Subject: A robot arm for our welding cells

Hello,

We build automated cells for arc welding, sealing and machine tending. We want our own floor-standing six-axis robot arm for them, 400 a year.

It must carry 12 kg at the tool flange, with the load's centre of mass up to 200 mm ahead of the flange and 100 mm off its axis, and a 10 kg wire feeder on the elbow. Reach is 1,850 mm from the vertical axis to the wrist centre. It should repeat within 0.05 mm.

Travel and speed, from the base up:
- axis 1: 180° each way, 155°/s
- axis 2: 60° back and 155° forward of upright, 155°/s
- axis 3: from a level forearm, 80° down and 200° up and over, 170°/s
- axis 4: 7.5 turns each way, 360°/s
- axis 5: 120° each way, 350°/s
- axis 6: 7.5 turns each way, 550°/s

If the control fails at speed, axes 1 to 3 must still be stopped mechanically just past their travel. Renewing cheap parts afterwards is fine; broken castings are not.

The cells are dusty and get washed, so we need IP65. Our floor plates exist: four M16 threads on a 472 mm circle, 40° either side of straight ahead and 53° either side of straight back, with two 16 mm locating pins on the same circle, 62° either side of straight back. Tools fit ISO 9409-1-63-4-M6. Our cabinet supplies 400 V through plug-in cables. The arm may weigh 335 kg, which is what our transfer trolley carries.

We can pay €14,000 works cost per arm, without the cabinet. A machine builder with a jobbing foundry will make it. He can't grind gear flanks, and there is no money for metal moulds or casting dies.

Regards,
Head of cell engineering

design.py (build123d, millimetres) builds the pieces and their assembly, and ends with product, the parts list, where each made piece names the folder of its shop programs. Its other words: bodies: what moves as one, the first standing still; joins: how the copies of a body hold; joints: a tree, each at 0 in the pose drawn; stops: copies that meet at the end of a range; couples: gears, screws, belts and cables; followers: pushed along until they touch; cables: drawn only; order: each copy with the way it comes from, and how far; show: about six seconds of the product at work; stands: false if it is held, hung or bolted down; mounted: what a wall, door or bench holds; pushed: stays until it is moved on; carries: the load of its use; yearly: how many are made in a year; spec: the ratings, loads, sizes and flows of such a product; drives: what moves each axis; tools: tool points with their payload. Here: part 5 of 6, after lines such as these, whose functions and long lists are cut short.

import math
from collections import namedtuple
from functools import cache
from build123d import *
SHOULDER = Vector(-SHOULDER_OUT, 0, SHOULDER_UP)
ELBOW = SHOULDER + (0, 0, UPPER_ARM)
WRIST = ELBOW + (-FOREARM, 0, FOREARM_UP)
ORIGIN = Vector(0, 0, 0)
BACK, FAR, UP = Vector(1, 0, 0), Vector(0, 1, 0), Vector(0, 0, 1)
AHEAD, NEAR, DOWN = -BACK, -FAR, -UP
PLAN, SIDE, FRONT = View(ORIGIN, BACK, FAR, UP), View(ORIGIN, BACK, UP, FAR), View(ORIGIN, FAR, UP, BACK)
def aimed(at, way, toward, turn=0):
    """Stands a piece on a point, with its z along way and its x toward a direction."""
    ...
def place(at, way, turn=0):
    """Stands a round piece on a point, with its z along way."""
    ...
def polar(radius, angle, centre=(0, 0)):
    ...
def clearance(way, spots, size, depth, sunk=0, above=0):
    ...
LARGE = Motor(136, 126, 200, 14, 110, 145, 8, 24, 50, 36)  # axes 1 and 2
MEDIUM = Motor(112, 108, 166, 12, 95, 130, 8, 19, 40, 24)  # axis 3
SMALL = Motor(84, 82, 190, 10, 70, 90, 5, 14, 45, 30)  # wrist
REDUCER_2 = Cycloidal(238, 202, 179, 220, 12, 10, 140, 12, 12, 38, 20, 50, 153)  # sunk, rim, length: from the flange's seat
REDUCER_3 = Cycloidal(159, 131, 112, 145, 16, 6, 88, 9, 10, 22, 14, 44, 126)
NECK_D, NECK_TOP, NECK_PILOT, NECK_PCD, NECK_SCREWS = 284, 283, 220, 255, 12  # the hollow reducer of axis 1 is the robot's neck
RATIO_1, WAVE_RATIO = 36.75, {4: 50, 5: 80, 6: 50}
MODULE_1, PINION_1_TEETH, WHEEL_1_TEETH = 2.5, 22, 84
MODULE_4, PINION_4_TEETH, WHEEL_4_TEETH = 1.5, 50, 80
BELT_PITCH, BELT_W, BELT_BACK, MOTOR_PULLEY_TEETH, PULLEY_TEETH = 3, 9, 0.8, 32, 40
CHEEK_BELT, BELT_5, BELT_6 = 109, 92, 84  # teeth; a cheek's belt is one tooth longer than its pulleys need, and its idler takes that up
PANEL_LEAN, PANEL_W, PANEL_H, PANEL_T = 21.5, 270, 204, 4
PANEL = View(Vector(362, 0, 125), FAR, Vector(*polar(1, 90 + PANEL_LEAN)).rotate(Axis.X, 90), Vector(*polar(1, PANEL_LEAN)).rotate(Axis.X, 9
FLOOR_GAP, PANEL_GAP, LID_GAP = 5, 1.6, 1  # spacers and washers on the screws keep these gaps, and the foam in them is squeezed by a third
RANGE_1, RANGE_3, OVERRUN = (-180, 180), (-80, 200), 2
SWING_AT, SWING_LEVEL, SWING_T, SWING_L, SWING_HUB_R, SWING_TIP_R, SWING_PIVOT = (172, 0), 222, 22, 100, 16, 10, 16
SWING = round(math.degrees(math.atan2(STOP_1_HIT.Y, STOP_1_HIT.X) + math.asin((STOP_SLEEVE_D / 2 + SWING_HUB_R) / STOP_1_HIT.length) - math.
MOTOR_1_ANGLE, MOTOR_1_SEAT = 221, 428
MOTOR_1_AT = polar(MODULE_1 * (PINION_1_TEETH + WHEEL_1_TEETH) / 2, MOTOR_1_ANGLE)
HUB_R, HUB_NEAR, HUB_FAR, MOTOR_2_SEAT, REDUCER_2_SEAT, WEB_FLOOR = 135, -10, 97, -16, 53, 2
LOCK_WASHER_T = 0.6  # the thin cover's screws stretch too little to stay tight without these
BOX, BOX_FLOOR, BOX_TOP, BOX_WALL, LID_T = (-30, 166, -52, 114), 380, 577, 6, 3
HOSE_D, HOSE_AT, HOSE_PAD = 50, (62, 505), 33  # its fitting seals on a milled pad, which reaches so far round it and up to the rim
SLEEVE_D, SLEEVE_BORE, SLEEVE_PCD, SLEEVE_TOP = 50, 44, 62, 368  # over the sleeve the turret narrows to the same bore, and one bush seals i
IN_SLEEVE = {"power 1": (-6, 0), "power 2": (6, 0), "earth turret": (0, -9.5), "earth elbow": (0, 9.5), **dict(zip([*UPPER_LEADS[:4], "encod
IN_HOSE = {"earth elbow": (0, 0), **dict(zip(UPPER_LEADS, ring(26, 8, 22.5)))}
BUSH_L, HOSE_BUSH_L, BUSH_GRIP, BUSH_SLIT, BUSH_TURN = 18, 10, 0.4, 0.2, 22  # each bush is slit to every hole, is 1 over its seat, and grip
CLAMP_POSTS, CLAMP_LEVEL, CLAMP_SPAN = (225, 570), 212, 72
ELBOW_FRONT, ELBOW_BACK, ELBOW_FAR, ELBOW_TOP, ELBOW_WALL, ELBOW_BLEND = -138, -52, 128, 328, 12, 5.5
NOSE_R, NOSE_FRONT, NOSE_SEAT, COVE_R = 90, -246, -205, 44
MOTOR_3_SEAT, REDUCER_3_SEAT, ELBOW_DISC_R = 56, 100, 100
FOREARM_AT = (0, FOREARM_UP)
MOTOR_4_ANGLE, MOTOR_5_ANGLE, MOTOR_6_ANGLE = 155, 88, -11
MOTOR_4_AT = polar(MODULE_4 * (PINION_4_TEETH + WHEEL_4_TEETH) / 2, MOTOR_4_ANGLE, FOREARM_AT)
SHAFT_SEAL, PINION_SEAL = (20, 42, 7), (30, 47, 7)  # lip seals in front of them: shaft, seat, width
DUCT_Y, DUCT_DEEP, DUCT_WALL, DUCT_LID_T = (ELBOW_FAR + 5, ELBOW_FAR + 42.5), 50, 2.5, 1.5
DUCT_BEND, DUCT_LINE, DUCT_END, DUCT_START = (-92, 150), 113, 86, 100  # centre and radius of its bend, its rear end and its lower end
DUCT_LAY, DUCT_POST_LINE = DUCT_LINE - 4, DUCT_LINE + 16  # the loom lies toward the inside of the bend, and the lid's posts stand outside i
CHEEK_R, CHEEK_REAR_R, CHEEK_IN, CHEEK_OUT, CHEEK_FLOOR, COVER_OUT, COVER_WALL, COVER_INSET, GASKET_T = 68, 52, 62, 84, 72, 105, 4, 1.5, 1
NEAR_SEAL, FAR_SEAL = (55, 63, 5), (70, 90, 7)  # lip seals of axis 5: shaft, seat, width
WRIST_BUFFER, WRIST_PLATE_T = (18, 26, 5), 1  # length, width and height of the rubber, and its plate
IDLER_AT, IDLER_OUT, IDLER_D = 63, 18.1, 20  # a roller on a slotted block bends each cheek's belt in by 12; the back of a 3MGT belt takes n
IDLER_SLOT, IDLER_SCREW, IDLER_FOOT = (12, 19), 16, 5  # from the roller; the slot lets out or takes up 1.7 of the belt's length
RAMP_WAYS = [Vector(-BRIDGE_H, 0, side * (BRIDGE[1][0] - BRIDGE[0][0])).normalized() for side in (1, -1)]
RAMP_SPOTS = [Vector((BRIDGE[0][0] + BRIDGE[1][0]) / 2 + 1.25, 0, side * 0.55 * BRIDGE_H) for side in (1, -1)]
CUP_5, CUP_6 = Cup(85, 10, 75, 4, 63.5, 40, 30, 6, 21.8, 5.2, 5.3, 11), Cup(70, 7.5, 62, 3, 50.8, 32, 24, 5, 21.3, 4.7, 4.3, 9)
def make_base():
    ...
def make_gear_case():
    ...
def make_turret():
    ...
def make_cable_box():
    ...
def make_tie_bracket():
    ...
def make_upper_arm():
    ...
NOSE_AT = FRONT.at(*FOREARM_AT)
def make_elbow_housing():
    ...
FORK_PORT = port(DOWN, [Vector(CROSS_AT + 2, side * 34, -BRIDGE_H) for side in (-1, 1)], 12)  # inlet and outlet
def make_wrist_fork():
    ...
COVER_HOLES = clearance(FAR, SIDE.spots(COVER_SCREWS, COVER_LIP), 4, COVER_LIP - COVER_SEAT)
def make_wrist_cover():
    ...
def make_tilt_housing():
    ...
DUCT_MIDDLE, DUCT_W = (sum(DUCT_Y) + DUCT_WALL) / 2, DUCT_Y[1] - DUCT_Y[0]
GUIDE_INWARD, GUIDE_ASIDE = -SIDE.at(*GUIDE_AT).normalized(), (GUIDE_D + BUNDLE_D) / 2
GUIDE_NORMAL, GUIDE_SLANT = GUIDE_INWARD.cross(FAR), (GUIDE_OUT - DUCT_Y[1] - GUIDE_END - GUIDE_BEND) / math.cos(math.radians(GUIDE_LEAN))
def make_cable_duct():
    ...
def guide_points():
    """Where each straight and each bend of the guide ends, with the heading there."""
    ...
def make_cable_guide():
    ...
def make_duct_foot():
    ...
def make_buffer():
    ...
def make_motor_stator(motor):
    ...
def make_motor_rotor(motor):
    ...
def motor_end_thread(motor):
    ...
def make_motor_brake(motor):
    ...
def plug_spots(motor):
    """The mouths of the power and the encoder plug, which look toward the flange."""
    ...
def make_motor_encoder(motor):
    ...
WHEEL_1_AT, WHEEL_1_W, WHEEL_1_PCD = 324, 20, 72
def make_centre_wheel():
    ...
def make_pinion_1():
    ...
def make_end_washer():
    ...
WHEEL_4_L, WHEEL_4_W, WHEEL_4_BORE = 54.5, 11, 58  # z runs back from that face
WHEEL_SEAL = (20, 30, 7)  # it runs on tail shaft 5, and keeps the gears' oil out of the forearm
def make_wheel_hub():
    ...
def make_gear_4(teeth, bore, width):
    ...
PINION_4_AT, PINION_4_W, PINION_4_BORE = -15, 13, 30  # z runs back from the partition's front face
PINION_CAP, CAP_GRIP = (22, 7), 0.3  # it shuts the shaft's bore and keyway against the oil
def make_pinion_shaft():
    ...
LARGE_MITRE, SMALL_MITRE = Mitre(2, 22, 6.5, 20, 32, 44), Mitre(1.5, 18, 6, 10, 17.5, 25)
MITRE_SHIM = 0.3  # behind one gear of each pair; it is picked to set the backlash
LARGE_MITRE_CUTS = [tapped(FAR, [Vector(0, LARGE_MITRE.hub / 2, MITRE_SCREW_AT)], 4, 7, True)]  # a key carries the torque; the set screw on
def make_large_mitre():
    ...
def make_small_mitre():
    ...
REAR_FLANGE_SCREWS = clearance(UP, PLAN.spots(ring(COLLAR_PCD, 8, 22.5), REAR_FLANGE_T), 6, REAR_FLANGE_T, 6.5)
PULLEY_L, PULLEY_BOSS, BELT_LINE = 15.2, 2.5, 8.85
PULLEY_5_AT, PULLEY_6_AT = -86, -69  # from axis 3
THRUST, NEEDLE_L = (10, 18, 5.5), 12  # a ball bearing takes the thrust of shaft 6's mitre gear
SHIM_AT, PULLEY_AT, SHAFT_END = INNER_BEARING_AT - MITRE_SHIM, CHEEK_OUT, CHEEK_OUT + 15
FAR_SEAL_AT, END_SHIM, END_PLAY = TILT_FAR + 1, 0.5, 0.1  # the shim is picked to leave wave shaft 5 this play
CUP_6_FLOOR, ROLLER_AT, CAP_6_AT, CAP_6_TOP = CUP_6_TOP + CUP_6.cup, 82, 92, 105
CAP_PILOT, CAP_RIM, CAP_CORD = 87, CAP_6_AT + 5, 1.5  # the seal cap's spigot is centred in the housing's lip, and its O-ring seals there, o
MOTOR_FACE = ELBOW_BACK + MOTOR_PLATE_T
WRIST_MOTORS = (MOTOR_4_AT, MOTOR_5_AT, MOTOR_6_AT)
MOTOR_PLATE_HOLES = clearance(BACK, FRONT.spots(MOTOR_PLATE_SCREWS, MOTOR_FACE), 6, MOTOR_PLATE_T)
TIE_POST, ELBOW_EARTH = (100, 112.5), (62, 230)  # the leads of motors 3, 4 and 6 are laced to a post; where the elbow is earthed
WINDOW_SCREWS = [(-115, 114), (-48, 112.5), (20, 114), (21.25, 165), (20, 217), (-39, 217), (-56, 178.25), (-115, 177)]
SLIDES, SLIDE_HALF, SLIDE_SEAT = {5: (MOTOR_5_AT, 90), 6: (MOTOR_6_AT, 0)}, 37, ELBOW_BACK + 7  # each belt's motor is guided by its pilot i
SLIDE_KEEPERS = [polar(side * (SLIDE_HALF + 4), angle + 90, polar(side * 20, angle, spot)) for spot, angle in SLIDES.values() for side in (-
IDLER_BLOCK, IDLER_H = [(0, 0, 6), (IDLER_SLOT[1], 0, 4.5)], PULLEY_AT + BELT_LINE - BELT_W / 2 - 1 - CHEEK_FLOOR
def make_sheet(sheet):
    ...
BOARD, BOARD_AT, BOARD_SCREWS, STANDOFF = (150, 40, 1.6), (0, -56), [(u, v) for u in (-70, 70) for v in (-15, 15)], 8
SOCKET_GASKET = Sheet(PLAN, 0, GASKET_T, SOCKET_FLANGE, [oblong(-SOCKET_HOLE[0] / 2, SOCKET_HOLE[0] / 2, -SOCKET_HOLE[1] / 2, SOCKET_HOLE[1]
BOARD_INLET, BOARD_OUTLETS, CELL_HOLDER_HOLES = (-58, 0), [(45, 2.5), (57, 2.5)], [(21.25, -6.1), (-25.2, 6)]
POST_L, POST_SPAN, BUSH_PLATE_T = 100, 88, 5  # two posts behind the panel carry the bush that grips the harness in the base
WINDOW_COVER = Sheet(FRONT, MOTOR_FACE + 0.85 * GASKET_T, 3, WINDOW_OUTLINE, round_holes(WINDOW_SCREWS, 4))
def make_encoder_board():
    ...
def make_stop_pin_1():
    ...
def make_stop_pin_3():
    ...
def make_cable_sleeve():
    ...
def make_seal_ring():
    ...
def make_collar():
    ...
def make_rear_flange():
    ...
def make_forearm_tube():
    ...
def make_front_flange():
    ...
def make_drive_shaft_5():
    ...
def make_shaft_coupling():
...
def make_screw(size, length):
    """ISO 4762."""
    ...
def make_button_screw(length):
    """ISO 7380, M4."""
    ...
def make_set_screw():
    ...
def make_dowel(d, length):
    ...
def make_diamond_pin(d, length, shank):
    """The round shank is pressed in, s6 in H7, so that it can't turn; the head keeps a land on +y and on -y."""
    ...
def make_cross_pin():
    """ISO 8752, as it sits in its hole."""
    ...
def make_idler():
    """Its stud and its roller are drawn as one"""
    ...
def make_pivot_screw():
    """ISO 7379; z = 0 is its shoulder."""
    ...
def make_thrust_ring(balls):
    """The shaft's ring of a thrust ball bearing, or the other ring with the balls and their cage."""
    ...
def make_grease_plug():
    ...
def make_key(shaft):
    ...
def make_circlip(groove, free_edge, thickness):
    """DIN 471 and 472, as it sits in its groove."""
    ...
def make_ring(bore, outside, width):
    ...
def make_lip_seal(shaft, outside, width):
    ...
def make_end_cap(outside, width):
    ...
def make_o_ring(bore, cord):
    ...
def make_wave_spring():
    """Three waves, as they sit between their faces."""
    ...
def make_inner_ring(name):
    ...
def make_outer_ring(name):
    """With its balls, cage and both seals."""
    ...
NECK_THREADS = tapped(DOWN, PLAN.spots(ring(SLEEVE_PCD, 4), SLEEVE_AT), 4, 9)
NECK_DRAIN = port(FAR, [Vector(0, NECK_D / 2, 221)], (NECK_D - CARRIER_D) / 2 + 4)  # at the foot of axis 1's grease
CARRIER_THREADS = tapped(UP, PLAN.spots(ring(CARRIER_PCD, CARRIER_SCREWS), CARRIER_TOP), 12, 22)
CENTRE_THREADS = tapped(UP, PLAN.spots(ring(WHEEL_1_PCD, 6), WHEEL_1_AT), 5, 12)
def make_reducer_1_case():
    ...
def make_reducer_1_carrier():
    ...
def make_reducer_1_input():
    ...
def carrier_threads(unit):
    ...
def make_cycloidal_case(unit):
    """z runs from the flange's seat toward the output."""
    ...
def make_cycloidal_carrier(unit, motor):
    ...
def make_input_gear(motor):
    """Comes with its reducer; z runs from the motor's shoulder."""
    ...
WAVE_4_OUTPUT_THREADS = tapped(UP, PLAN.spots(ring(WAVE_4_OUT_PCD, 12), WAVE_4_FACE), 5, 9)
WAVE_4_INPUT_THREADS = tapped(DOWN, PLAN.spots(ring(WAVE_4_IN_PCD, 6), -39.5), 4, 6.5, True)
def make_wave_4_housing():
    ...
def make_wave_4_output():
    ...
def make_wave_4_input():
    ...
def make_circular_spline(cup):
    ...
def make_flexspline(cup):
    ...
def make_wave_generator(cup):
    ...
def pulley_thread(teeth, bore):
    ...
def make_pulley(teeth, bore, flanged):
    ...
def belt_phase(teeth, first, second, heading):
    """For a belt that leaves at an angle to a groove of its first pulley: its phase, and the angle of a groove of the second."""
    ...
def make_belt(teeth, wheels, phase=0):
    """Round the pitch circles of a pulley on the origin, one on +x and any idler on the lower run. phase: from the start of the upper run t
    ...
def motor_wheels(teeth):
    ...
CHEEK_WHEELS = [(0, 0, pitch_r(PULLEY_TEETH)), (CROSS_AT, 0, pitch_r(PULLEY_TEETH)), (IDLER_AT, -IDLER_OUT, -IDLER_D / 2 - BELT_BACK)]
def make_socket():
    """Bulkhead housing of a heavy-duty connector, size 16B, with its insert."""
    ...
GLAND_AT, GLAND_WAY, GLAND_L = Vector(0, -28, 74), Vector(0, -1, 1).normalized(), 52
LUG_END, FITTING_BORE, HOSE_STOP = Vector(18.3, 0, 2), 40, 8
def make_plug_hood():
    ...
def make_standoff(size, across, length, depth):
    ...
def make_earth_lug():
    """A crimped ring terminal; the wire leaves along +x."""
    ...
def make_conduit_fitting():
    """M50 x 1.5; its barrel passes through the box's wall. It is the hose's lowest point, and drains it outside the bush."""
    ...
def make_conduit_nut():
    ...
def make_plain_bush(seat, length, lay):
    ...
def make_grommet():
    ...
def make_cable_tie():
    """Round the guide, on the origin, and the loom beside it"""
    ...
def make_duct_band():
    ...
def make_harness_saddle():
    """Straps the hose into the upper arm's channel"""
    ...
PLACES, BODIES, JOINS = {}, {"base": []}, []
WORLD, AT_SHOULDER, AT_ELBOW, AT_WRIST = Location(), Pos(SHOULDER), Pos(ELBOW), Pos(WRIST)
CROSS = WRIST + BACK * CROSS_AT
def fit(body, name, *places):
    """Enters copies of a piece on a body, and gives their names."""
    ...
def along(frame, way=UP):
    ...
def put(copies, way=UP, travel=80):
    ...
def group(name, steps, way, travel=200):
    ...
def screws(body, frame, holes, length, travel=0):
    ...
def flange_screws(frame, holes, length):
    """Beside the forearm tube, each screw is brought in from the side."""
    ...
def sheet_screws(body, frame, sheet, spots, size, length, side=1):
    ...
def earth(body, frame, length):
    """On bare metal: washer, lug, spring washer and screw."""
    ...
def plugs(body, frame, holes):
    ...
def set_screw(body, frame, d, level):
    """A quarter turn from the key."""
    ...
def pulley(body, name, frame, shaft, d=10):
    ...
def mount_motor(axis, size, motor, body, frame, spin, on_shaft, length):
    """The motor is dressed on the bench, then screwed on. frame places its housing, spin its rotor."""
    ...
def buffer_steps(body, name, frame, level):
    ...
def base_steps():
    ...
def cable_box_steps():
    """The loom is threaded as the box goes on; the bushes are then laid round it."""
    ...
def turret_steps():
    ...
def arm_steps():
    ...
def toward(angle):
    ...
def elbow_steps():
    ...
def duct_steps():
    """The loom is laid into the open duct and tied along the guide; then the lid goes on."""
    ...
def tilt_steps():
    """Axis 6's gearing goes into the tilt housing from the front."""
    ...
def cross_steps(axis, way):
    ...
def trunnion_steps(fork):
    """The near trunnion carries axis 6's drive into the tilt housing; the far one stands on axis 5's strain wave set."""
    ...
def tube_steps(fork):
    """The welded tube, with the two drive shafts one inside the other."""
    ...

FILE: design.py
def wrist_steps():
    fork = fit("forearm", "Wrist fork", AT_WRIST)
    ramps = [AT_WRIST * place(spot, way) for spot, way in zip(RAMP_SPOTS, RAMP_WAYS)]
    buffers = [step for ramp in ramps for step in (*buffer_steps("forearm", "Wrist buffer", ramp, WRIST_PLATE_T), put(fit("forearm", "Button screw", ramp * Pos(0, 0, WRIST_PLATE_T)), along(ramp), 25))]
    tube, rear = tube_steps(fork)
    bench = [put(fork), *buffers, plugs("forearm", AT_WRIST, FORK_PORT), *tube, *cross_steps(5, FAR), *cross_steps(6, NEAR), *group("tilt", tilt_steps(), AHEAD), *trunnion_steps(fork)]
    for way, side in ((FAR, AT_WRIST), (NEAR, AT_WRIST * Rot(180, 0, 0))):
        idler = aimed(WRIST + SIDE.at(IDLER_AT, -IDLER_OUT) + way * CHEEK_FLOOR, way, DOWN)
        bench += [{"put": fit("forearm", "Cheek belt", place(WRIST + way * (PULLEY_AT + BELT_LINE), NEAR)), "in_place": "wound"},  # hooked over the flanged pulley, then slid slack over the plain one
                  put(fit("forearm", "Idler block", idler), way, 40), screws("forearm", idler, clearance(UP, [Vector(IDLER_SCREW, 0, IDLER_FOOT)], 4, IDLER_FOOT), 14), put(fit("forearm", "Idler", idler * Pos(0, 0, IDLER_H)), way, 30),
                  put(fit("forearm", "Cover gasket", side), way), put(fit("forearm", "Wrist cover", side), way), screws("forearm", side, COVER_HOLES, 14)]
    return [*group("wrist", bench, AHEAD, 300), *flange_screws(rear, REAR_FLANGE_SCREWS, 20)]


def wrist_drive_steps():
    """Pulleys, belts and the three motors behind the elbow."""
    keepers = [AT_ELBOW * place(spot, AHEAD) for spot in FRONT.spots(SLIDE_KEEPERS, ELBOW_BACK)]
    plate = [put(fit("elbow", "Motor plate", AT_ELBOW)), put(fit("elbow", "Slide plate", *[AT_ELBOW * place(FRONT.at(*spot, SLIDE_SEAT), AHEAD) for spot, _ in SLIDES.values()]), AHEAD, 20),
             put(fit("elbow", "Keeper washer", *keepers), AHEAD, 20), put(fit("elbow", "Button screw", *[keeper * Pos(0, 0, 1) for keeper in keepers]), AHEAD, 20)]
    pulleys, motors = [], []
    for axis, name, shaft, d, level, turn, groove, heading in ((5, "Large pulley", "Tail shaft 5-1", LARGE_MITRE.bore, PULLEY_5_AT, 0, GROOVE_5, MOTOR_5_ANGLE), (6, "Plain pulley", "Drive shaft 6-1", 10, PULLEY_6_AT, 90, GROOVE_6, MOTOR_6_ANGLE)):
        spot, rotor = SLIDES[axis][0], f"rotor {axis}"
        face, wheel = FRONT.at(*spot, MOTOR_FACE), AT_ELBOW * aimed(FRONT.at(*spot, level), BACK, toward(groove))
        pulleys += pulley(f"shaft {axis}", name, AT_ELBOW * place(FRONT.at(*FOREARM_AT, level), BACK), [shaft], d)
        on_shaft = [put(fit(rotor, "Motor pulley", wheel), AHEAD), set_screw(rotor, wheel, SMALL.shaft, BELT_LINE)]
        # Each motor goes in from outside with its belt hanging on its pulley, and the belt is slid over the plain one through the window
        motors += [*mount_motor(axis, "Small motor", SMALL, "elbow", AT_ELBOW * place(face, AHEAD, turn), AT_ELBOW * aimed(face, AHEAD, toward(groove)), on_shaft, 20),
                   {"put": fit("elbow", f"Belt {axis}", AT_ELBOW * aimed(FRONT.at(*FOREARM_AT, level + BELT_LINE), BACK, toward(heading))), "in_place": "wound"}]
    face = FRONT.at(*MOTOR_4_AT, MOTOR_FACE)
    return [*pulleys, *group("motor plate", plate, BACK, 120), screws("elbow", AT_ELBOW, MOTOR_PLATE_HOLES, 25),
            *earth("elbow", AT_ELBOW * aimed(FRONT.at(*ELBOW_EARTH, MOTOR_FACE), BACK, FAR), 10), put(fit("elbow", "Post", AT_ELBOW * place(FRONT.at(*TIE_POST, MOTOR_FACE), BACK)), BACK, 120), *motors,
            put(fit("elbow", "Window gasket", AT_ELBOW), BACK, 240), put(fit("elbow", "Window cover", AT_ELBOW), BACK, 240), sheet_screws("elbow", AT_ELBOW, WINDOW_COVER, WINDOW_SCREWS, 4, 12),
            *mount_motor(4, "Small motor", SMALL, "elbow", AT_ELBOW * place(face, AHEAD, 90), AT_ELBOW * aimed(face, AHEAD, SPIN_4), [], 20)]


SPIN_4 = toward(MOTOR_4_ANGLE + 180 + 180 / PINION_4_TEETH)
PHASE_5, GROOVE_5 = belt_phase(BELT_5, PULLEY_TEETH, MOTOR_PULLEY_TEETH, MOTOR_5_ANGLE)
PHASE_6, GROOVE_6 = belt_phase(BELT_6, PULLEY_TEETH, MOTOR_PULLEY_TEETH, MOTOR_6_ANGLE)
ORDER = base_steps() + turret_steps() + cable_box_steps() + arm_steps() + elbow_steps() + duct_steps() + wrist_steps() + wrist_drive_steps()


def copies(name, piece):
    return [at * piece for at in PLACES[name]]


if __name__ == "__main__":
    assembly = Compound(children=[
        *copies("Base", make_base()),  # Base
        *copies("Reducer 1 case", make_reducer_1_case()),  # Reducer 1 case
        *copies("Reducer 1 carrier", make_reducer_1_carrier()),  # Reducer 1 carrier
        *copies("Reducer 1 input", make_reducer_1_input()),  # Reducer 1 input
        *copies("Cable sleeve", make_cable_sleeve()),  # Cable sleeve
        *copies("Floor gasket", make_floor_gasket()),  # Floor gasket
        *copies("Base floor", make_base_floor()),  # Base floor
        *copies("Cable bush", make_plain_bush(SLEEVE_BORE, BUSH_L, IN_SLEEVE)),  # Cable bush
        *copies("Zero block", make_zero_block()),  # Zero block
        *copies("Dowel 12", make_dowel(12, 30)),  # Dowel 12
        *copies("Diamond pin 12", make_diamond_pin(12, 30, 17)),  # Diamond pin 12
        *copies("Stop block", make_stop_block()),  # Stop block
        *copies("Swing stop", make_swing_stop()),  # Swing stop
        *copies("Pivot screw", make_pivot_screw()),  # Pivot screw
        *copies("Post", make_standoff(5, 8, POST_L, 10)),  # Post
        *copies("Bush plate", make_bush_plate()),  # Bush plate
        *copies("Panel gasket", make_panel_gasket()),  # Panel gasket
        *copies("Washer M6", make_ring(6.4, 12, PANEL_GAP)),  # Washer M6
        *copies("Connector panel", make_connector_panel()),  # Connector panel
        *copies("Socket gasket", make_sheet(SOCKET_GASKET)),  # Socket gasket
        *copies("Socket", make_socket()),  # Socket
        *copies("Washer M4", make_ring(4.3, 9, 0.8)),  # Washer M4
        *copies("Earth lug", make_earth_lug()),  # Earth lug
        *copies("Spring washer", make_ring(4.3, 9, 0.5)),  # Spring washer
        *copies("Standoff", make_standoff(3, 5.5, STANDOFF, 6.5)),  # Standoff
        *copies("Encoder board", make_encoder_board()),  # Encoder board
        *copies("Floor spacer", make_ring(4.3, 8, FLOOR_GAP)),  # Floor spacer
        *copies("Plug", make_plug_hood()),  # Plug
        *copies("Gear case", make_gear_case()),  # Gear case
        *copies("Stop pin 1", make_stop_pin_1()),  # Stop pin 1
        *copies("Stop sleeve", make_stop_sleeve()),  # Stop sleeve
        *copies("Turret", make_turret()),  # Turret
        *copies("Pinion 1", make_pinion_1()),  # Pinion 1
        *copies("End washer", make_end_washer()),  # End washer
        *copies("Reducer 2 input", make_input_gear(LARGE)),  # Reducer 2 input
        *copies("Buffer plate", make_buffer_plate()),  # Buffer plate
        *copies("Buffer", make_buffer()),  # Buffer
        *copies("Centre wheel", make_centre_wheel()),  # Centre wheel
        *copies("Dowel 10", make_dowel(10, 28)),  # Dowel 10
        *copies("Diamond pin 10", make_diamond_pin(10, 28, 15)),  # Diamond pin 10
        *copies("Sleeve seal", make_lip_seal(50, 68, 8)),  # Sleeve seal
        *copies("Grease plug", make_grease_plug()),  # Grease plug
        *copies("Large motor stator", make_motor_stator(LARGE)),  # Large motor stator
        *copies("Large motor brake", make_motor_brake(LARGE)),  # Large motor brake
        *copies("Large motor encoder", make_motor_encoder(LARGE)),  # Large motor encoder
        *copies("Large motor rotor", make_motor_rotor(LARGE)),  # Large motor rotor
        *copies("Reducer 2 case", make_cycloidal_case(REDUCER_2)),  # Reducer 2 case
        *copies("Reducer 2 carrier", make_cycloidal_carrier(REDUCER_2, LARGE)),  # Reducer 2 carrier

        *copies("Side cover", make_side_cover()),  # Side cover
        *copies("Lock washer", make_ring(5.3, 9, LOCK_WASHER_T)),  # Lock washer
        *copies("Cable box", make_cable_box()),  # Cable box
        *copies("Tie bracket", make_tie_bracket()),  # Tie bracket
        *copies("Grommet", make_grommet()),  # Grommet
        *copies("Conduit fitting", make_conduit_fitting()),  # Conduit fitting
        *copies("Conduit nut", make_conduit_nut()),  # Conduit nut
        *copies("Hose bush", make_plain_bush(FITTING_BORE, HOSE_BUSH_L, IN_HOSE)),  # Hose bush
        *copies("Lid gasket", make_lid_gasket()),  # Lid gasket
        *copies("Washer M5", make_ring(5.3, 10, LID_GAP)),  # Washer M5
        *copies("Box lid", make_box_lid()),  # Box lid
        *copies("Upper arm", make_upper_arm()),  # Upper arm
        *copies("Crush stop", make_crush_stop()),  # Crush stop
        *copies("Harness saddle", make_harness_saddle()),  # Harness saddle
        *copies("Elbow housing", make_elbow_housing()),  # Elbow housing
        *copies("Reducer 4 housing", make_wave_4_housing()),  # Reducer 4 housing
        *copies("Reducer 4 output", make_wave_4_output()),  # Reducer 4 output
        *copies("Reducer 4 input", make_wave_4_input()),  # Reducer 4 input
        *copies("Seal ring", make_seal_ring()),  # Seal ring
        *copies("Partition", make_partition()),  # Partition
        *copies("Pinion shaft", make_pinion_shaft()),  # Pinion shaft
        *copies("Pinion 4", make_gear_4(PINION_4_TEETH, PINION_4_BORE, PINION_4_W)),  # Pinion 4
        *copies("Pinion cap", make_end_cap(PINION_CAP[0] + CAP_GRIP, PINION_CAP[1])),  # Pinion cap
        *copies("Pinion seal", make_lip_seal(*PINION_SEAL)),  # Pinion seal
        *copies("Shaft seal", make_lip_seal(*SHAFT_SEAL)),  # Shaft seal
        *copies("Reducer 3 input", make_input_gear(MEDIUM)),  # Reducer 3 input
        *copies("Cable duct", make_cable_duct()),  # Cable duct
        *copies("Duct lug", make_duct_lug()),  # Duct lug
        *copies("Duct foot", make_duct_foot()),  # Duct foot
        *copies("Duct bush", make_duct_bush()),  # Duct bush
        *copies("Duct post", make_standoff(4, 7, DUCT_W - DUCT_WALL, 8)),  # Duct post
        *copies("Duct lid", make_duct_lid()),  # Duct lid
        *copies("Duct band", make_duct_band()),  # Duct band
        *copies("Cable guide", make_cable_guide()),  # Cable guide
        *copies("Cable tie", make_cable_tie()),  # Cable tie
        *copies("Stop pin 3", make_stop_pin_3()),  # Stop pin 3
        *copies("Nose seal", make_lip_seal(90, 110, 12)),  # Nose seal
        *copies("Collar", make_collar()),  # Collar
        *copies("Wheel hub", make_wheel_hub()),  # Wheel hub
        *copies("Wheel 4", make_gear_4(WHEEL_4_TEETH, WHEEL_4_BORE, WHEEL_4_W)),  # Wheel 4
        *copies("Wheel seal", make_lip_seal(*WHEEL_SEAL)),  # Wheel seal
        *copies("Circlip 37", make_circlip(39.5, 32.3, 1.5)),  # Circlip 37
        *copies("Dowel 6", make_dowel(6, 20)),  # Dowel 6
        *copies("Diamond pin 6", make_diamond_pin(6, 20, 9)),  # Diamond pin 6
        *copies("Circlip 25", make_circlip(23.9, 29.9, 1.2)),  # Circlip 25
        *copies("Reducer 3 case", make_cycloidal_case(REDUCER_3)),  # Reducer 3 case
        *copies("Reducer 3 carrier", make_cycloidal_carrier(REDUCER_3, MEDIUM)),  # Reducer 3 carrier
        *copies("Medium motor stator", make_motor_stator(MEDIUM)),  # Medium motor stator
        *copies("Medium motor brake", make_motor_brake(MEDIUM)),  # Medium motor brake
        *copies("Medium motor encoder", make_motor_encoder(MEDIUM)),  # Medium motor encoder
        *copies("Medium motor rotor", make_motor_rotor(MEDIUM)),  # Medium motor rotor
        *copies("Wrist fork", make_wrist_fork()),  # Wrist fork
        *copies("Wrist buffer plate", make_wrist_buffer_plate()),  # Wrist buffer plate
        *copies("Wrist buffer", make_wrist_buffer()),  # Wrist buffer
        *copies("Button screw", make_button_screw(6)),  # Button screw
        *copies("Forearm tube", make_forearm_tube()),  # Forearm tube
        *copies("Front flange", make_front_flange()),  # Front flange
        *copies("Rear flange", make_rear_flange()),  # Rear flange
        *copies("Drive shaft 5", make_drive_shaft_5()),  # Drive shaft 5
        *copies("Shaft coupling", make_shaft_coupling()),  # Shaft coupling
        *copies("Tail shaft 5", make_tail_shaft_5()),  # Tail shaft 5
        *copies("Drive shaft 6", make_drive_shaft_6()),  # Drive shaft 6
        *copies("Needle bearing", make_ring(10.04, 14, NEEDLE_L)),  # Needle bearing
        *copies("Circlip 42", make_circlip(44.5, 36.3, 1.75)),  # Circlip 42
        *copies("Circlip 20", make_circlip(19, 24.2, 1.2)),  # Circlip 20
        *copies("Large mitre", make_large_mitre()),  # Large mitre
        *copies("Set screw", make_set_screw()),  # Set screw
        *copies("Small mitre", make_small_mitre()),  # Small mitre
        *copies("Cross pin", make_cross_pin()),  # Cross pin
        *copies("Circlip 10", make_circlip(9.6, 13.2, 1)),  # Circlip 10
        *copies("Wave spring", make_wave_spring()),  # Wave spring
        *copies("Thrust ring", make_thrust_ring(False)),  # Thrust ring
        *copies("Thrust race", make_thrust_ring(True)),  # Thrust race
        *copies("Mitre shim", make_ring(10.1, 16, MITRE_SHIM)),  # Mitre shim
        *copies("Cross shaft 5", make_cross_shaft_5()),  # Cross shaft 5
        *copies("Cross carrier", make_cross_carrier()),  # Cross carrier
        *copies("Pulley", make_pulley(PULLEY_TEETH, 10, True)),  # Pulley
        *copies("Plain pulley", make_pulley(PULLEY_TEETH, 10, False)),  # Plain pulley
        *copies("Mitre shaft", make_mitre_shaft()),  # Mitre shaft
        *copies("Tilt housing", make_tilt_housing()),  # Tilt housing
        *copies("Wave shaft 6", make_wave_shaft_6()),  # Wave shaft 6
        *copies("Output hub", make_output_hub()),  # Output hub
        *copies("Output housing", make_output_housing()),  # Output housing
        *copies("Seal cap", make_seal_cap()),  # Seal cap
        *copies("Cap O-ring", make_o_ring(84, CAP_CORD)),  # Cap O-ring
        *copies("Dowel 4", make_dowel(4, 40)),  # Dowel 4
        *copies("Key 3", make_key(CUP_6.bore)),  # Key 3
        *copies("Circlip 32", make_circlip(33.7, 27.3, 1.2)),  # Circlip 32
        *copies("Circular spline 6", make_circular_spline(CUP_6)),  # Circular spline 6
        *copies("Wave generator 6", make_wave_generator(CUP_6)),  # Wave generator 6
        *copies("Circlip 9", make_circlip(8.6, 12, 1)),  # Circlip 9
        *copies("Flexspline 6", make_flexspline(CUP_6)),  # Flexspline 6
        *copies("Flange seal", make_lip_seal(45, 62, 8)),  # Flange seal
        *copies("Tool flange", make_tool_flange()),  # Tool flange
        *copies("Near trunnion", make_near_trunnion()),  # Near trunnion
        *copies("Near seal", make_lip_seal(*NEAR_SEAL)),  # Near seal
        *copies("Bearing spacer", make_bearing_spacer()),  # Bearing spacer
        *copies("Bearing retainer", make_bearing_retainer()),  # Bearing retainer
        *copies("Far trunnion", make_far_trunnion()),  # Far trunnion
        *copies("Far seal", make_lip_seal(*FAR_SEAL)),  # Far seal
        *copies("End shim", make_ring(15, 18.9, END_SHIM)),  # End shim
        *copies("Reducer carrier", make_reducer_carrier()),  # Reducer carrier
        *copies("Reducer cap", make_reducer_cap()),  # Reducer cap
        *copies("Wave shaft 5", make_wave_shaft_5()),  # Wave shaft 5
        *copies("Flexspline 5", make_flexspline(CUP_5)),  # Flexspline 5
        *copies("Circular spline 5", make_circular_spline(CUP_5)),  # Circular spline 5
        *copies("Key 4", make_key(CUP_5.bore)),  # Key 4
        *copies("Wave generator 5", make_wave_generator(CUP_5)),  # Wave generator 5
        *copies("Cheek belt", make_belt(CHEEK_BELT, CHEEK_WHEELS)),  # Cheek belt
        *copies("Idler block", make_idler_block()),  # Idler block
        *copies("Idler", make_idler()),  # Idler
        *copies("Cover gasket", make_cover_gasket()),  # Cover gasket
        *copies("Wrist cover", make_wrist_cover()),  # Wrist cover
        *copies("Large pulley", make_pulley(PULLEY_TEETH, LARGE_MITRE.bore, False)),  # Large pulley
        *copies("Motor plate", make_motor_plate()),  # Motor plate
        *copies("Slide plate", make_slide_plate()),  # Slide plate
        *copies("Keeper washer", make_ring(4.3, 12, 1)),  # Keeper washer
        *copies("Window gasket", make_window_gasket()),  # Window gasket
        *copies("Window cover", make_window_cover()),  # Window cover
        *copies("Small motor stator", make_motor_stator(SMALL)),  # Small motor stator
        *copies("Small motor brake", make_motor_brake(SMALL)),  # Small motor brake
        *copies("Small motor encoder", make_motor_encoder(SMALL)),  # Small motor encoder
        *copies("Small motor rotor", make_motor_rotor(SMALL)),  # Small motor rotor
        *copies("Motor pulley", make_pulley(MOTOR_PULLEY_TEETH, SMALL.shaft, True)),  # Motor pulley
        *copies("Belt 5", make_belt(BELT_5, motor_wheels(BELT_5), PHASE_5)),  # Belt 5
        *copies("Belt 6", make_belt(BELT_6, motor_wheels(BELT_6), PHASE_6)),  # Belt 6
        *copies("Inner ring 6000", make_inner_ring("6000")),  # Inner ring 6000
        *copies("Outer ring 6000", make_outer_ring("6000")),  # Outer ring 6000
        *copies("Inner ring 6002", make_inner_ring("6002")),  # Inner ring 6002
        *copies("Outer ring 6002", make_outer_ring("6002")),  # Outer ring 6002
        *copies("Inner ring 6004", make_inner_ring("6004")),  # Inner ring 6004
        *copies("Outer ring 6004", make_outer_ring("6004")),  # Outer ring 6004
        *copies("Inner ring 6800", make_inner_ring("6800")),  # Inner ring 6800
        *copies("Outer ring 6800", make_outer_ring("6800")),  # Outer ring 6800
        *copies("Inner ring 6814", make_inner_ring("6814")),  # Inner ring 6814
        *copies("Outer ring 6814", make_outer_ring("6814")),  # Outer ring 6814
        *copies("Inner ring 6904", make_inner_ring("6904")),  # Inner ring 6904
        *copies("Outer ring 6904", make_outer_ring("6904")),  # Outer ring 6904
        *copies("Inner ring 6905", make_inner_ring("6905")),  # Inner ring 6905
        *copies("Outer ring 6905", make_outer_ring("6905")),  # Outer ring 6905
        *copies("Inner ring 686", make_inner_ring("686")),  # Inner ring 686
        *copies("Outer ring 686", make_outer_ring("686")),  # Outer ring 686
        *copies("Inner ring RA5008", make_inner_ring("RA5008")),  # Inner ring RA5008
        *copies("Outer ring RA5008", make_outer_ring("RA5008")),  # Outer ring RA5008
        *copies("Inner ring RB4010", make_inner_ring("RB4010")),  # Inner ring RB4010
        *copies("Outer ring RB4010", make_outer_ring("RB4010")),  # Outer ring RB4010
        *copies("Screw M3x6", make_screw(3, 6)),  # Screw M3x6
        *copies("Screw M3x12", make_screw(3, 12)),  # Screw M3x12
        *copies("Screw M4x6", make_screw(4, 6)),  # Screw M4x6
        *copies("Screw M4x10", make_screw(4, 10)),  # Screw M4x10
        *copies("Screw M4x12", make_screw(4, 12)),  # Screw M4x12
        *copies("Screw M4x14", make_screw(4, 14)),  # Screw M4x14
        *copies("Screw M4x20", make_screw(4, 20)),  # Screw M4x20
        *copies("Screw M4x35", make_screw(4, 35)),  # Screw M4x35
        *copies("Screw M4x45", make_screw(4, 45)),  # Screw M4x45
        *copies("Screw M5x6", make_screw(5, 6)),  # Screw M5x6
        *copies("Screw M5x12", make_screw(5, 12)),  # Screw M5x12
        *copies("Screw M5x20", make_screw(5, 20)),  # Screw M5x20
        *copies("Screw M5x25", make_screw(5, 25)),  # Screw M5x25
        *copies("Screw M5x30", make_screw(5, 30)),  # Screw M5x30
        *copies("Screw M5x40", make_screw(5, 40)),  # Screw M5x40
        *copies("Screw M6x16", make_screw(6, 16)),  # Screw M6x16
        *copies("Screw M6x20", make_screw(6, 20)),  # Screw M6x20
        *copies("Screw M6x25", make_screw(6, 25)),  # Screw M6x25
        *copies("Screw M6x45", make_screw(6, 45)),  # Screw M6x45
        *copies("Screw M8x25", make_screw(8, 25)),  # Screw M8x25
        *copies("Screw M8x30", make_screw(8, 30)),  # Screw M8x30
        *copies("Screw M8x60", make_screw(8, 60)),  # Screw M8x60
        *copies("Screw M8x80", make_screw(8, 80)),  # Screw M8x80
        *copies("Screw M10x25", make_screw(10, 25)),  # Screw M10x25
        *copies("Screw M10x35", make_screw(10, 35)),  # Screw M10x35
        *copies("Screw M10x40", make_screw(10, 40)),  # Screw M10x40
        *copies("Screw M10x70", make_screw(10, 70)),  # Screw M10x70
        *copies("Screw M12x30", make_screw(12, 30)),  # Screw M12x30
        *copies("Screw M12x40", make_screw(12, 40)),  # Screw M12x40
    ])


# ================================================================ the product
PAINT, IRON, LIGHT_ALLOY, BAR, TOUGH_STEEL = "#b4c0dc paint", "ductile iron", "aluminium A356", "aluminium 6061-T6", "alloy steel 42CrMo4"
MADE = [(IRON, PAINT, ["Base", "Gear case", "Turret", "Upper arm"]), (IRON, "#8c8c8c paint", ["Tilt housing"]),
        (LIGHT_ALLOY, PAINT, ["Cable box", "Elbow housing", "Wrist fork", "Wrist cover"]),
        (BAR, PAINT, ["Seal ring", "Motor plate", "Tie bracket"]), (BAR, "aluminium", ["Partition", "Cross carrier", "Reducer carrier", "Reducer cap", "Idler block"]), ("aluminium 5052-H32", PAINT, ["Base floor", "Box lid", "Side cover", "Window cover"]),
        ("mild steel S235", PAINT, ["Zero block", "Stop block", "Stop pin 1", "Crush stop", "Connector panel"]), ("mild steel S235", "steel", ["Bearing retainer"]),
        ("mild steel S235", "zinc steel", ["Buffer plate", "Wrist buffer plate", "Bush plate", "Slide plate", "End washer"]), ("foam", "black rubber", ["Floor gasket", "Panel gasket", "Lid gasket"]),
        ("structural steel S355", PAINT, ["Rear flange", "Forearm tube", "Front flange"]), (TOUGH_STEEL, PAINT, ["Swing stop"]),
        ("steel C45", PAINT, ["Collar"]), ("steel C45", "#8c8c8c paint", ["Output housing"]), ("steel C45", "blackened steel", ["Seal cap", "Tool flange"]),
        ("steel C45", "steel", ["Cable sleeve", "Wheel hub", "Drive shaft 5", "Shaft coupling", "Tail shaft 5", "Drive shaft 6", "Cross shaft 5", "Mitre shaft", "Wave shaft 5", "Wave shaft 6", "Near trunnion", "Far trunnion", "Bearing spacer", "Output hub"]),
        (TOUGH_STEEL, "steel", ["Pinion shaft", "Stop pin 3"]),
        ("mild steel S235", "#2e2e2e paint", ["Cable duct", "Duct lug", "Duct foot", "Duct lid", "Cable guide"]), ("TPU", "#f0e800 plastic", ["Buffer"]), ("rubber NBR", "#f0e800 plastic", ["Wrist buffer"]), ("rubber NBR", "black rubber", ["Cover gasket", "Window gasket", "Duct bush"]),
        ("rubber NBR", "#a8b0c0 plastic", ["Stop sleeve"]), ("FR4", "green", ["Encoder board"])]
PIECES = {name: {"folder": name.lower().replace(" ", "_"), "material": material, "finish": finish} for material, finish, names in MADE for name in names}


def buy(name, sold_as, grams, material="steel", finish="steel", holes=(), **more):
    PIECES[name] = {"bought": sold_as, "material": material, "finish": finish, "grams": grams, **more}
    if holes:
        PIECES[name]["threads"] = [thread for pattern in holes for thread in pattern.threads()]


def thread(male, d, pitch, start, end):
    return {"male": male, "d": d, "pitch": pitch, "from": [0, 0, start], "to": [0, 0, end]}


for size, motor, rating, grams in (("Large", LARGE, "3.8 kW, 12 N m at 3000 rpm, 36 N m peak, 4000 rpm at most", (7300, 2900, 1900, 900)), ("Medium", MEDIUM, "1.2 kW, 4 N m, 12 N m peak, 5000 rpm at most", (3600, 1400, 1000, 500)),
                                   ("Small", SMALL, "0.75 kW, 2 N m, 6 N m peak, 6000 rpm at most", (1800, 650, 480, 270))):
    for part, mass in zip(("stator", "rotor", "brake", "encoder"), grams):
        buy(f"{size} motor {part}", f"AC servo motor 400 V, {rating}, with 24 V holding brake, absolute encoder and PTC thermal protector", mass, *(("steel", "steel", motor_end_thread(motor)) if part == "rotor" else ("aluminium", "#2e2e2e paint")))
for part, grams, finish, holes in (("case", 15500, PAINT, [NECK_THREADS, NECK_DRAIN]), ("carrier", 10500, "steel", [CARRIER_THREADS]), ("input", 2000, "steel", [CENTRE_THREADS])):
    buy(f"Reducer 1 {part}", f"hollow cycloidal reducer size 120 with main bearings for a moment of 3920 N m, {RATIO_1} to 1, 1176 N m, bore 54", grams, "steel", finish, holes)
for axis, unit, rating, grams in ((2, REDUCER_2, "1600 N m", (7500, 9500, 400)), (3, REDUCER_3, "410 N m", (2700, 3400, 200))):
    for part, mass in zip(("case", "carrier", "input"), grams):
        buy(f"Reducer {axis} {part}", f"cycloidal reducer with main bearings, {unit.ratio} to 1, {rating}", mass, holes=carrier_threads(unit) * (part == "carrier"))
for part, grams, holes in (("housing", 3060, []), ("output", 900, [WAVE_4_OUTPUT_THREADS]), ("input", 400, [WAVE_4_INPUT_THREADS])):
    buy(f"Reducer 4 {part}", "strain wave reducer, hollow unit 32, 50 to 1, 76 N m, bore 36", grams, holes=holes)
for axis, size, rating, grams in ((5, 25, 63, (210, 84, 126)), (6, 20, 25, (140, 56, 84))):
    for part, mass in zip(("Circular spline", "Flexspline", "Wave generator"), grams):
        buy(f"{part} {axis}", f"strain wave reducer, cup component set {size}, {WAVE_RATIO[axis]} to 1, {rating} N m", mass)
GROUND = "case-hardened 60 HRC, flanks ground to ISO 1328 grade 5"
buy("Centre wheel", f"centre gear for a hollow reducer size 120, module {MODULE_1}, {WHEEL_1_TEETH} teeth, {GROUND}", 2910)
buy("Pinion 1", f"long input pinion for a hollow reducer size 120, module {MODULE_1}, {PINION_1_TEETH} teeth, {GROUND}, bore {LARGE.shaft} with keyway", 635)
for name, teeth, width, bore, grams in (("Wheel 4", WHEEL_4_TEETH, WHEEL_4_W, WHEEL_4_BORE, 745), ("Pinion 4", PINION_4_TEETH, PINION_4_W, PINION_4_BORE, 375)):
    buy(name, f"spur gear, module {MODULE_4}, {teeth} teeth, {width} wide, {GROUND}, bore {bore} H7", grams)
for name, gear, holes, grams in (("Large mitre", LARGE_MITRE, LARGE_MITRE_CUTS, 115), ("Small mitre", SMALL_MITRE, [], 27)):
    buy(name, f"zerol mitre gear, module {gear.module}, {gear.teeth} teeth, case-hardened 60 HRC, ground and lapped as a pair, bore {gear.bore} H7", grams, holes=holes)
for name, sold_as, grams in (("RA5008", "crossed roller bearing RA5008, 50 x 66 x 8, preloaded (CC0), sealed", 80), ("6814", "thin section bearing 70 x 90 x 10, radial, sealed", 134), ("6904", "ball bearing 6904, 20 x 37 x 9, sealed", 38),
                             ("6905", "ball bearing 6905, 25 x 42 x 9, sealed", 44), ("RB4010", "crossed roller bearing 40 x 65 x 10, preloaded (CC0)", 160)):
    buy(f"Inner ring {name}", sold_as, round(0.28 * grams))
    buy(f"Outer ring {name}", sold_as, round(0.72 * grams))
for name, sizes, grams in (("Sleeve seal", "50 x 68 x 8", 28), ("Nose seal", "90 x 110 x 12", 78), ("Flange seal", "45 x 62 x 8", 25)):
    buy(name, f"rotary shaft seal {sizes}, type A, nbr", grams, "rubber", "black rubber")
for name, sizes, grams in (("Wheel seal", WHEEL_SEAL, 5), ("Shaft seal", SHAFT_SEAL, 14), ("Pinion seal", PINION_SEAL, 14), ("Near seal", NEAR_SEAL, 7), ("Far seal", FAR_SEAL, 32)):
    buy(name, "rotary shaft seal {} x {} x {}, type A, fkm".format(*sizes), grams, "rubber", "black rubber")
for d, sold_as, grams in ((9, "shaft circlip DIN 471 9 x 1", 0.3), (10, "shaft circlip DIN 471 10 x 1", 0.3), (20, "shaft circlip DIN 471 20 x 1.2", 1.3), (25, "shaft circlip DIN 471 25 x 1.2", 1.9),
                          (32, "bore circlip DIN 472 32 x 1.2", 2.1), (37, "bore circlip DIN 472 37 x 1.5", 3.7), (42, "bore circlip DIN 472 42 x 1.75", 5.4)):
    buy(f"Circlip {d}", sold_as, grams, "spring steel", "blackened steel")
for name, teeth, bore, sides, grams in (("Pulley", PULLEY_TEETH, 10, "flanged", 38), ("Plain pulley", PULLEY_TEETH, 10, "no flanges", 33), ("Motor pulley", MOTOR_PULLEY_TEETH, SMALL.shaft, "flanged", 21),
                                        ("Large pulley", PULLEY_TEETH, LARGE_MITRE.bore, "no flanges", 24)):
    buy(name, f"timing pulley 3MGT, 9 wide, {teeth} teeth, {sides}, bore {bore} with keyway", grams, "aluminium", "aluminium", [pulley_thread(teeth, bore)])
for name, teeth in (("Cheek belt", CHEEK_BELT), ("Belt 5", BELT_5), ("Belt 6", BELT_6)):  # axis 5's peak torque pulls them with 112 N
    buy(name, f"high-torque timing belt 3MGT, 9 wide, endless, {teeth * BELT_PITCH} long, {teeth} teeth", 6, "rubber", "black rubber", flexible=True)
buy("Needle bearing", "drawn cup needle bearing HK1012-2RS, 10 x 14 x 12, sealed", 5)
for name, grams in (("Thrust ring", 2), ("Thrust race", 3.5)):
    buy(name, "thrust ball bearing F10-18M, 10 x 18 x 5.5", grams)
buy("Pinion cap", "sealing end cap VK {} x {}, nbr".format(*PINION_CAP), 3, "rubber", "black rubber")
buy("Wave spring", "wave spring for a bearing of 19, 15.3 x 18.6 x 0.3, free height 2, 50 N at 1", 0.2, "spring steel", "blackened steel", flexible=True)
buy("Mitre shim", "shim ring DIN 988 10 x 16 x 0.3", 0.3)
buy("End shim", "shim ring 15 x 18.9 x 0.5", 0.4)
buy("Pivot screw", "shoulder screw ISO 7379 16 x 40, M12", 110, finish="blackened steel", threads=[thread(True, 12, 1.75, 0, -18)])
buy("Lock washer", f"ribbed lock washer DIN 9250 S5, 5.3 x 9 x {LOCK_WASHER_T}", 0.2, "spring steel", "zinc steel")
buy("Keeper washer", "wide washer ISO 7093, 4.3 x 12 x 1", 0.8, finish="zinc steel")
buy("Dowel 12", "hardened dowel pin ISO 8734 12 x 30", 26)
for d, length, grams in ((6, 20, 3.4), (10, 28, 14), (12, 30, 21.5)):
    buy(f"Diamond pin {d}", f"diamond dowel pin {d} x {length}, hardened and ground, shank s6", grams)
buy("Post", "hexagon standoff M5 x 100, male and female", 42, threads=[thread(True, 5, 0.8, 0, 0.2 - PANEL_T), thread(False, 5, 0.8, POST_L, POST_L - 10)])
buy("Key 3", "feather key 3 x 3 x 10, round ends", 0.7)
buy("Key 4", "feather key 4 x 4 x 10, round ends", 1.1)
buy("Cross pin", "slotted spring pin ISO 8752 3 x 16, heavy duty, 6.32 kN", 0.5, "spring steel", "blackened steel", flexible=True)
buy("Idler", f"smooth belt idler {IDLER_D} x 11 on two sealed ball bearings, 20000 rpm at most, stud M6 x 9", 26, threads=[thread(True, 6, 1, 0, -9)])
buy("Floor spacer", "aluminium round spacer M4 x 5, plain, outside 8", 0.5, "aluminium", "aluminium")
buy("Earth lug", "insulated ring lug for a screw of 4 and 2.5 mm2", 0.8, "copper, tinned", "tin")
buy("Grease plug", "screw plug DIN908 M10x1, steel, hexagon socket 5", 7, threads=[thread(True, 10, 1, -1.5, -8)])
buy("Standoff", "hexagon standoff M3 x 8, male and female", 1.5, "brass", "brass", threads=[thread(True, 3, 0.5, 0, 0.2 - PANEL_T), thread(False, 3, 0.5, STANDOFF, 1.5)])
buy("Socket", "heavy-duty connector 16B, 32 poles and earth, 500 V 16 A, keyed, bulkhead socket and locking plug", 210, "aluminium", "#c4c8d0 paint")
buy("Socket gasket", "flange gasket for a bulkhead housing 16B, nbr, 1 thick", 2.5, "rubber", "black rubber")
buy("Plug", PIECES["Socket"]["bought"], 380, "aluminium", "#c4c8d0 paint")
buy("Conduit fitting", "conduit fitting M50 x 1.5 for corrugated hose 50, with drain hole", 45, "PA6", "black plastic", threads=[thread(True, HOSE_D, 1.5, -2, -16)])
buy("Conduit nut", "lock nut M50 x 1.5", 8, "PA6", "black plastic", threads=[thread(False, HOSE_D, 1.5, 0, 7)])
buy("Harness saddle", "two-hole saddle clamp for corrugated hose 50", 22, "PA6", "black plastic")
buy("Grommet", "split cable grommet 32, for cables 10 and 6", 9, "rubber", "black rubber")
buy("Cable bush", "split multi-hole cable grommet 44, for fourteen cables", 22, "rubber", "black rubber")
buy("Hose bush", "split multi-hole cable grommet 40, for nine cables", 12, "rubber", "black rubber")
buy("Cable tie", "cable tie 200 x 4.8", 1.2, "PA6", "black plastic", flexible=True)
buy("Duct band", "stainless steel cable tie 300 x 8", 5, "stainless steel", flexible=True)
buy("Duct post", "hexagon standoff M4 x 35, male and female", 11, threads=[thread(True, 4, 0.7, 0, 0.2 - PANEL_T), thread(False, 4, 0.7, DUCT_W - DUCT_WALL, DUCT_W - DUCT_WALL - 8)])
PIECES.update({name: {"bought": sold_as} for name, sold_as in (("Dowel 10", "ISO2338 10x28"), ("Dowel 6", "ISO2338 6x20"), ("Dowel 4", "ISO2338 4x40"), ("Cap O-ring", "ORING 84x1.5"), ("Set screw", "ISO4026 M4x6"), ("Button screw", "ISO7380 M4x6"), ("Spring washer", "DIN137 M4"))})
PIECES.update({f"Washer M{size}": {"bought": f"ISO7089 M{size}"} for size in (4, 5, 6)})
# Cap screws are class 12.9, and in aluminium are tightened as 8.8. They and the set screws go in with thread locker, which also seals through holes; machined faces that meet get a liquid gasket. Neither is listed as a join
PIECES.update({name: {"bought": "ISO4762 " + name.split()[1]} for name in PLACES if name.startswith("Screw")})
PIECES.update({name: {"bought": "BEARING " + name.split()[2]} for name in PLACES if name not in PIECES})


def hinge(name, on, moves, at, axis, limit=None):
    return {"name": name, "type": "hinge", "on": on, "moves": moves, "at": at, "axis": axis, **({"range": limit} if limit else {})}


def on(body, name):
    return next(copy for copy in BODIES[body] if copy.rsplit("-", 1)[0] == name)


def couple(follows, drive, follower, driver, **how):
    return {"follows": follows, "drive": drive, "between": [follower, driver], **how}


FOREARM_AXIS = ELBOW + NOSE_AT
AXES = [hinge("axis 1", "base", "turret", Vector(0, 0, NECK_TOP), UP, RANGE_1), hinge("axis 2", "turret", "upper arm", SHOULDER + FAR * REDUCER_2_SEAT, NEAR, [-60, 155]),
        hinge("axis 3", "upper arm", "elbow", ELBOW + FAR * REDUCER_3_SEAT, FAR, RANGE_3), hinge("axis 4", "elbow", "forearm", FOREARM_AXIS + BACK * NOSE_SEAT, AHEAD, [-2700, 2700]),
        hinge("axis 5", "forearm", "tilt", WRIST, FAR, [-120, 120]), hinge("axis 6", "tilt", "flange", WRIST + AHEAD * ROLLER_AT, AHEAD, [-2700, 2700])]
SWING_JOINT = hinge("swing stop", "base", "swing stop", PLAN.at(*SWING_AT, SWING_LEVEL), UP, [-SWING, SWING])
SPINDLES = [hinge(body, host, body, at, axis) for body, host, at, axis in (
    ("centre wheel", "turret", Vector(0, 0, WHEEL_1_AT), UP), ("rotor 1", "turret", PLAN.at(*MOTOR_1_AT, MOTOR_1_SEAT), UP), ("rotor 2", "turret", SHOULDER, NEAR), ("rotor 3", "elbow", ELBOW, FAR),
    ("input 4", "elbow", FOREARM_AXIS + BACK * NOSE_SEAT, AHEAD), *[(f"rotor {axis}", "elbow", ELBOW + FRONT.at(*spot, MOTOR_FACE), AHEAD) for axis, spot in zip((4, 5, 6), WRIST_MOTORS)],
    ("shaft 5", "forearm", CROSS, BACK), ("cross shaft 5", "forearm", CROSS, FAR), ("wave 5", "forearm", WRIST, FAR),
    ("shaft 6", "forearm", CROSS, BACK), ("cross shaft 6", "forearm", CROSS, NEAR), ("mid shaft 6", "tilt", WRIST, NEAR), ("wave 6", "tilt", WRIST, AHEAD))]
COUPLES = [couple("centre wheel", "axis 1", "Reducer 1 input-1", "Reducer 1 carrier-1", ratio=RATIO_1, unit=True),
           couple("rotor 1", "centre wheel", "Pinion 1-1", "Centre wheel-1", ratio=-WHEEL_1_TEETH / PINION_1_TEETH),
           couple("rotor 2", "axis 2", "Reducer 2 input-1", "Reducer 2 carrier-1", ratio=REDUCER_2.ratio, unit=True),
           couple("rotor 3", "axis 3", "Reducer 3 input-1", "Reducer 3 carrier-1", ratio=-REDUCER_3.ratio, unit=True),
           couple("input 4", "axis 4", "Reducer 4 input-1", "Reducer 4 output-1", ratio=-WAVE_RATIO[4], unit=True),
           couple("rotor 4", "input 4", "Pinion 4-1", "Wheel 4-1", ratio=-WHEEL_4_TEETH / PINION_4_TEETH),
           couple("wave 5", "axis 5", "Wave generator 5-1", "Flexspline 5-1", ratio=-WAVE_RATIO[5], unit=True),
           couple("cross shaft 5", "wave 5", on("cross shaft 5", "Pulley"), on("wave 5", "Plain pulley"), belt="Cheek belt-1"),
           couple("shaft 5", "cross shaft 5", on("shaft 5", "Large mitre"), on("cross shaft 5", "Large mitre"), ratio=-1),
           couple("rotor 5", "shaft 5", on("rotor 5", "Motor pulley"), "Large pulley-1", belt="Belt 5-1"),
           couple("wave 6", "axis 6", "Wave generator 6-1", "Flexspline 6-1", ratio=-WAVE_RATIO[6], unit=True),
           couple("mid shaft 6", "wave 6", on("mid shaft 6", "Small mitre"), on("wave 6", "Small mitre"), ratio=-1),
           couple("cross shaft 6", "mid shaft 6", on("cross shaft 6", "Pulley"), on("mid shaft 6", "Plain pulley"), belt="Cheek belt-2"),
           couple("shaft 6", "cross shaft 6", on("shaft 6", "Small mitre"), on("cross shaft 6", "Small mitre"), ratio=-1),
           couple("rotor 6", "shaft 6", on("rotor 6", "Motor pulley"), on("shaft 6", "Plain pulley"), belt="Belt 6-1")]
# Each rating is the reducer's, or the motor's through its gearing at 80% if that is less.
# The controller holds axis 2's peak to what axis 1's bearings take, 3920 N m: in the worst pose with both loads, 2100 puts 3850 on them, and the 1800 that it allows while axis 1 is at full speed 3910.
# Axes 1, 2, 3 and 5 meet stops just past their ranges; only the controller ends the travel of axes 4 and 6.
# Turning axis 4 also turns the inputs of axes 5 and 6, and axis 5 that of axis 6, which the controller takes off; "with" names one of these, and the couples none
DRIVES = [{"joint": f"axis {axis}", "by": [on(f"rotor {axis}", f"{size} motor rotor").replace("rotor", "stator"), on(f"rotor {axis}", f"{size} motor rotor")], "rated": rated, "peak": peak, "speed": speed, "brake": True, **past}
          for axis, size, rated, peak, speed, past in ((1, "Large", 1170, 2940, 155, {}), (2, "Large", 1460, 2100, 155, {}), (3, "Medium", 400, 1030, 170, {}), (4, "Small", 76, 216, 360, {}),
                                                       (5, "Small", 63, 137, 350, {"with": "axis 4"}), (6, "Small", 25, 56, 550, {"with": "axis 5"}))]


# Electrics. The cabinet is separate: it holds the six amplifiers with their fuses, the brake outputs and the two-channel stop circuit, whose contactors cut the drives' supply.
#   400 V, three phases from each amplifier: 24 A peak to motors 1 and 2 (2.5 mm2, two pins a phase), 9 A to motor 3 and 6 A to motors 4 to 6 (0.75 mm2); power cable, near plug (16 A a pin), each motor's power lead
#   24 V, 4 A from the cabinet's brake outputs: 0.9 A to brakes 1 and 2, 0.6 A to brake 3, 0.4 A to brakes 4 to 6; same cable and leads; with two returns that makes the near socket's 32 pins
#   earth, in the same cable: to each motor in its power lead, and by wires of 2.5 mm2 to a lug on the connector panel, in the cable box and on the motor plate
#   5 V, 1 A from the cabinet, through the encoder board's fuse: 0.12 A to each encoder; signal cable, far plug, a lead to the board, and two back from it, which join the encoder leads behind the socket
#   3.6 V from the board's cell, through a resistor and a diode, keep the encoders' turn counts while the 5 V are off; the data pairs and the thermistors pass straight to their amplifiers, on 24 pins
# The loom is made and tested on the bench. Every lead runs unbroken from a socket on the panel to its motor's own sealed plug: six cores in a power lead (630 V), eight in an encoder lead. No cable passes axis 4.
# The plugs, 20 across, are threaded one at a time through the bush plate and the sleeve (44), the grommets' holes (32) or the fitting and the hose (40); from there the loom is laid in from the side.
# Between the bush behind the panel and the bush in the cable box it lies loose in a loop, over a metre long, which shares out axis 1's twist; axis 3's is taken in the hose.
CABLES = []


def cable(d, *runs, finish="black rubber"):
    """Each run is a body, then the points that the cable passes on it, each with its heading."""
    CABLES.append({"d": d, "finish": finish, "through": [[body, Vector(at), Vector(way).normalized()] for body, *points in runs for at, way in points]})


def mouth(lead):
    kind, axis = lead.split()
    frame, motor = MOTORS[int(axis) - 1]
    return (frame * Pos(plug_spots(motor)[kind == "encoder"])).position, along(frame, DOWN)


def board_plug(spot):
    return (PLACES["Encoder board"][0] * Pos(*spot, BOARD[2] + 6)).position


def behind(socket, u, v):
    return (PLACES["Socket"][socket] * Pos(u, v, -22)).position


def elbow(*points):
    return [(ELBOW + at, way) for at, way in points]


def beside(at, way, side, x, y):
    """A point of the lead that lies at x and y in a bundle whose y looks toward side."""
    way = Vector(way).normalized()
    across = Vector(side).cross(way).normalized()
    return Vector(at) + across * x + way.cross(across) * y, way


def laid(line, side, x, y):
    """The same all along the line of a bundle that isn't twisted."""
    points = []
    for at, way in line:
        last = points[-1][1] if points else Vector(way)
        if last.cross(Vector(way)).length > 1e-6:
            side = side.rotate(Axis(ORIGIN, last.cross(Vector(way))), last.get_angle(Vector(way)))
        points.append(beside(at, way, side, x, y))
    return points


def through(bush, spot, *levels):
    return [((bush * Pos(*spot, level)).position, along(bush)) for level in levels]

def lower_run(lead):
    """From its socket, through the loop under axis 1, into the cable box."""
    (x, y), signal = IN_SLEEVE[lead], lead.startswith("encoder")
    return [("base", (behind(signal, 0.9 * (y + (-8 if signal else 8)), 1.7 * x), -PANEL.n), *through(PLACES["Cable bush"][0], (x, y), 0, BUSH_L), *[beside(*point, x, y) for point in BASE_LOOP]),
            ("turret", *through(PLACES["Cable bush"][1], (x, y), -2, BUSH_L))]


MOTORS = [(PLACES[f"{size} motor stator"][k], motor) for size, motor, k in (("Large", LARGE, 0), ("Large", LARGE, 1), ("Medium", MEDIUM, 0), ("Small", SMALL, 2), ("Small", SMALL, 0), ("Small", SMALL, 1))]
BASE_LOOP = [((150, -55, 72), (-1, -0.9, -0.15), (-0.9, 1, 0)), ((15, -140, 60), AHEAD, FAR), ((-145, 0, 60), FAR, BACK), ((-55, 135, 60), BACK, NEAR), ((10, 72, 78), (0, -1, 0.4), AHEAD),
             ((0, 0, 170), UP, AHEAD), ((0, 0, 270), UP, (-1, 1, 0))]  # each place, the heading there, and the side on which the encoder leads lie
HOSE_Y = CLAMP_LEVEL + HOSE_D / 2
HOSE_START, HOSE_END = FRONT.at(*HOSE_AT, BOX[1] + HOSE_STOP), SHOULDER + SIDE.at(0, CLAMP_POSTS[1] + 20, HOSE_Y)
ARM_LINE = [(HOSE_END, UP), *elbow(((0, 223, -74), (0, -0.7, 1)), ((0, 209, -38), UP))]
DUCT_TOP, TIE_LINE = DUCT_BEND[1] + DUCT_LAY, TIE_POST[1] + 8.5
ELBOW_LINE = elbow(*[(at + GUIDE_NORMAL * GUIDE_ASIDE, -way) for at, way in guide_points()[:0:-1]], (SIDE.at(*polar(DUCT_LAY, 173, DUCT_BEND), DUCT_MIDDLE), SIDE.at(*polar(1, 83))),
                   (SIDE.at(*polar(DUCT_LAY, 130, DUCT_BEND), DUCT_MIDDLE), SIDE.at(*polar(1, 40))), ((DUCT_BEND[0], DUCT_MIDDLE, DUCT_TOP), BACK), ((DUCT_END + 4, DUCT_MIDDLE, DUCT_TOP), BACK),
                   ((DUCT_END + 44, DUCT_MIDDLE - 4, DUCT_TOP - 40), (0, -0.15, -1)), ((DUCT_END + 4, DUCT_MIDDLE - 8, DUCT_TOP - 80), AHEAD))
TO_GROMMETS = {"power 1": [((-1, -2, 434), (0.35, -0.1, 1))], "encoder 1": [((-11, -12, 425), (0.1, -0.15, 1))], "power 2": [((10, 4, 440), (0.15, -0.1, 1)), ((16, -9, 484), (0, -0.2, 1))],
               "encoder 2": [((-12, 1, 445), (0.25, 0, 1)), ((3, -10, 486), (0, -0.25, 1))]}
FROM_GROMMETS = {"power 1": [((-2, -87, 507), (-0.25, -0.05, 1))], "encoder 1": [((-4, -96, 486), (-0.4, -0.6, 1))], "power 2": [((-175, -17, 521), AHEAD)], "encoder 2": [((-175, -17, 508), AHEAD)]}
FAN = {"power 6": (48, []), "encoder 6": (40, []), "encoder 3": (32, [((32, 60, TIE_LINE), NEAR), ((76, 16, 50), DOWN)]), "power 3": (24, [((24, 50, TIE_LINE), NEAR), ((64, 0, 74), DOWN)]),
       "power 4": (16, [((16, 20, TIE_LINE), NEAR)]), "encoder 4": (8, [((8, 20, TIE_LINE), NEAR)])}  # where each crosses the tie post, under motor 6, and its way on
cable(HOSE_D, ("turret", (HOSE_START, BACK), (HOSE_START + BACK * 18, BACK), ((258, 142, 526), (0, 1, 0.25)), ((160, 236, 557), (-1, 0.25, 0.2)), ((0, 292, 535), (-1, 0.33, -0.2)), ((-215, 331, 515), (-1, -0.6, 0.9))),
      ("upper arm", (SHOULDER + SIDE.at(0, CLAMP_POSTS[0] - 10, HOSE_Y), UP), (HOSE_END, UP)), finish="black plastic")
for socket in PLACES["Socket"]:
    gland = (socket * Pos(GLAND_AT + GLAND_WAY * GLAND_L)).position
    cable(22, ("base", (gland, along(socket, GLAND_WAY)), ((590, gland.Y, 72), (1, 0, -0.12)), ((740, gland.Y, 66), BACK)), finish=PAINT)  # to the cabinet
cable(4, ("base", (behind(1, -12, -35), -PANEL.n), ((324, -14, 68), NEAR), (board_plug(BOARD_INLET), PANEL.n)))
for u, outlet in zip((2, 12), BOARD_OUTLETS):
    cable(4, ("base", (board_plug(outlet), -PANEL.n), (PANEL.at(42 + u, -34, -48), PANEL.v), (behind(1, u, -35), PANEL.n)))
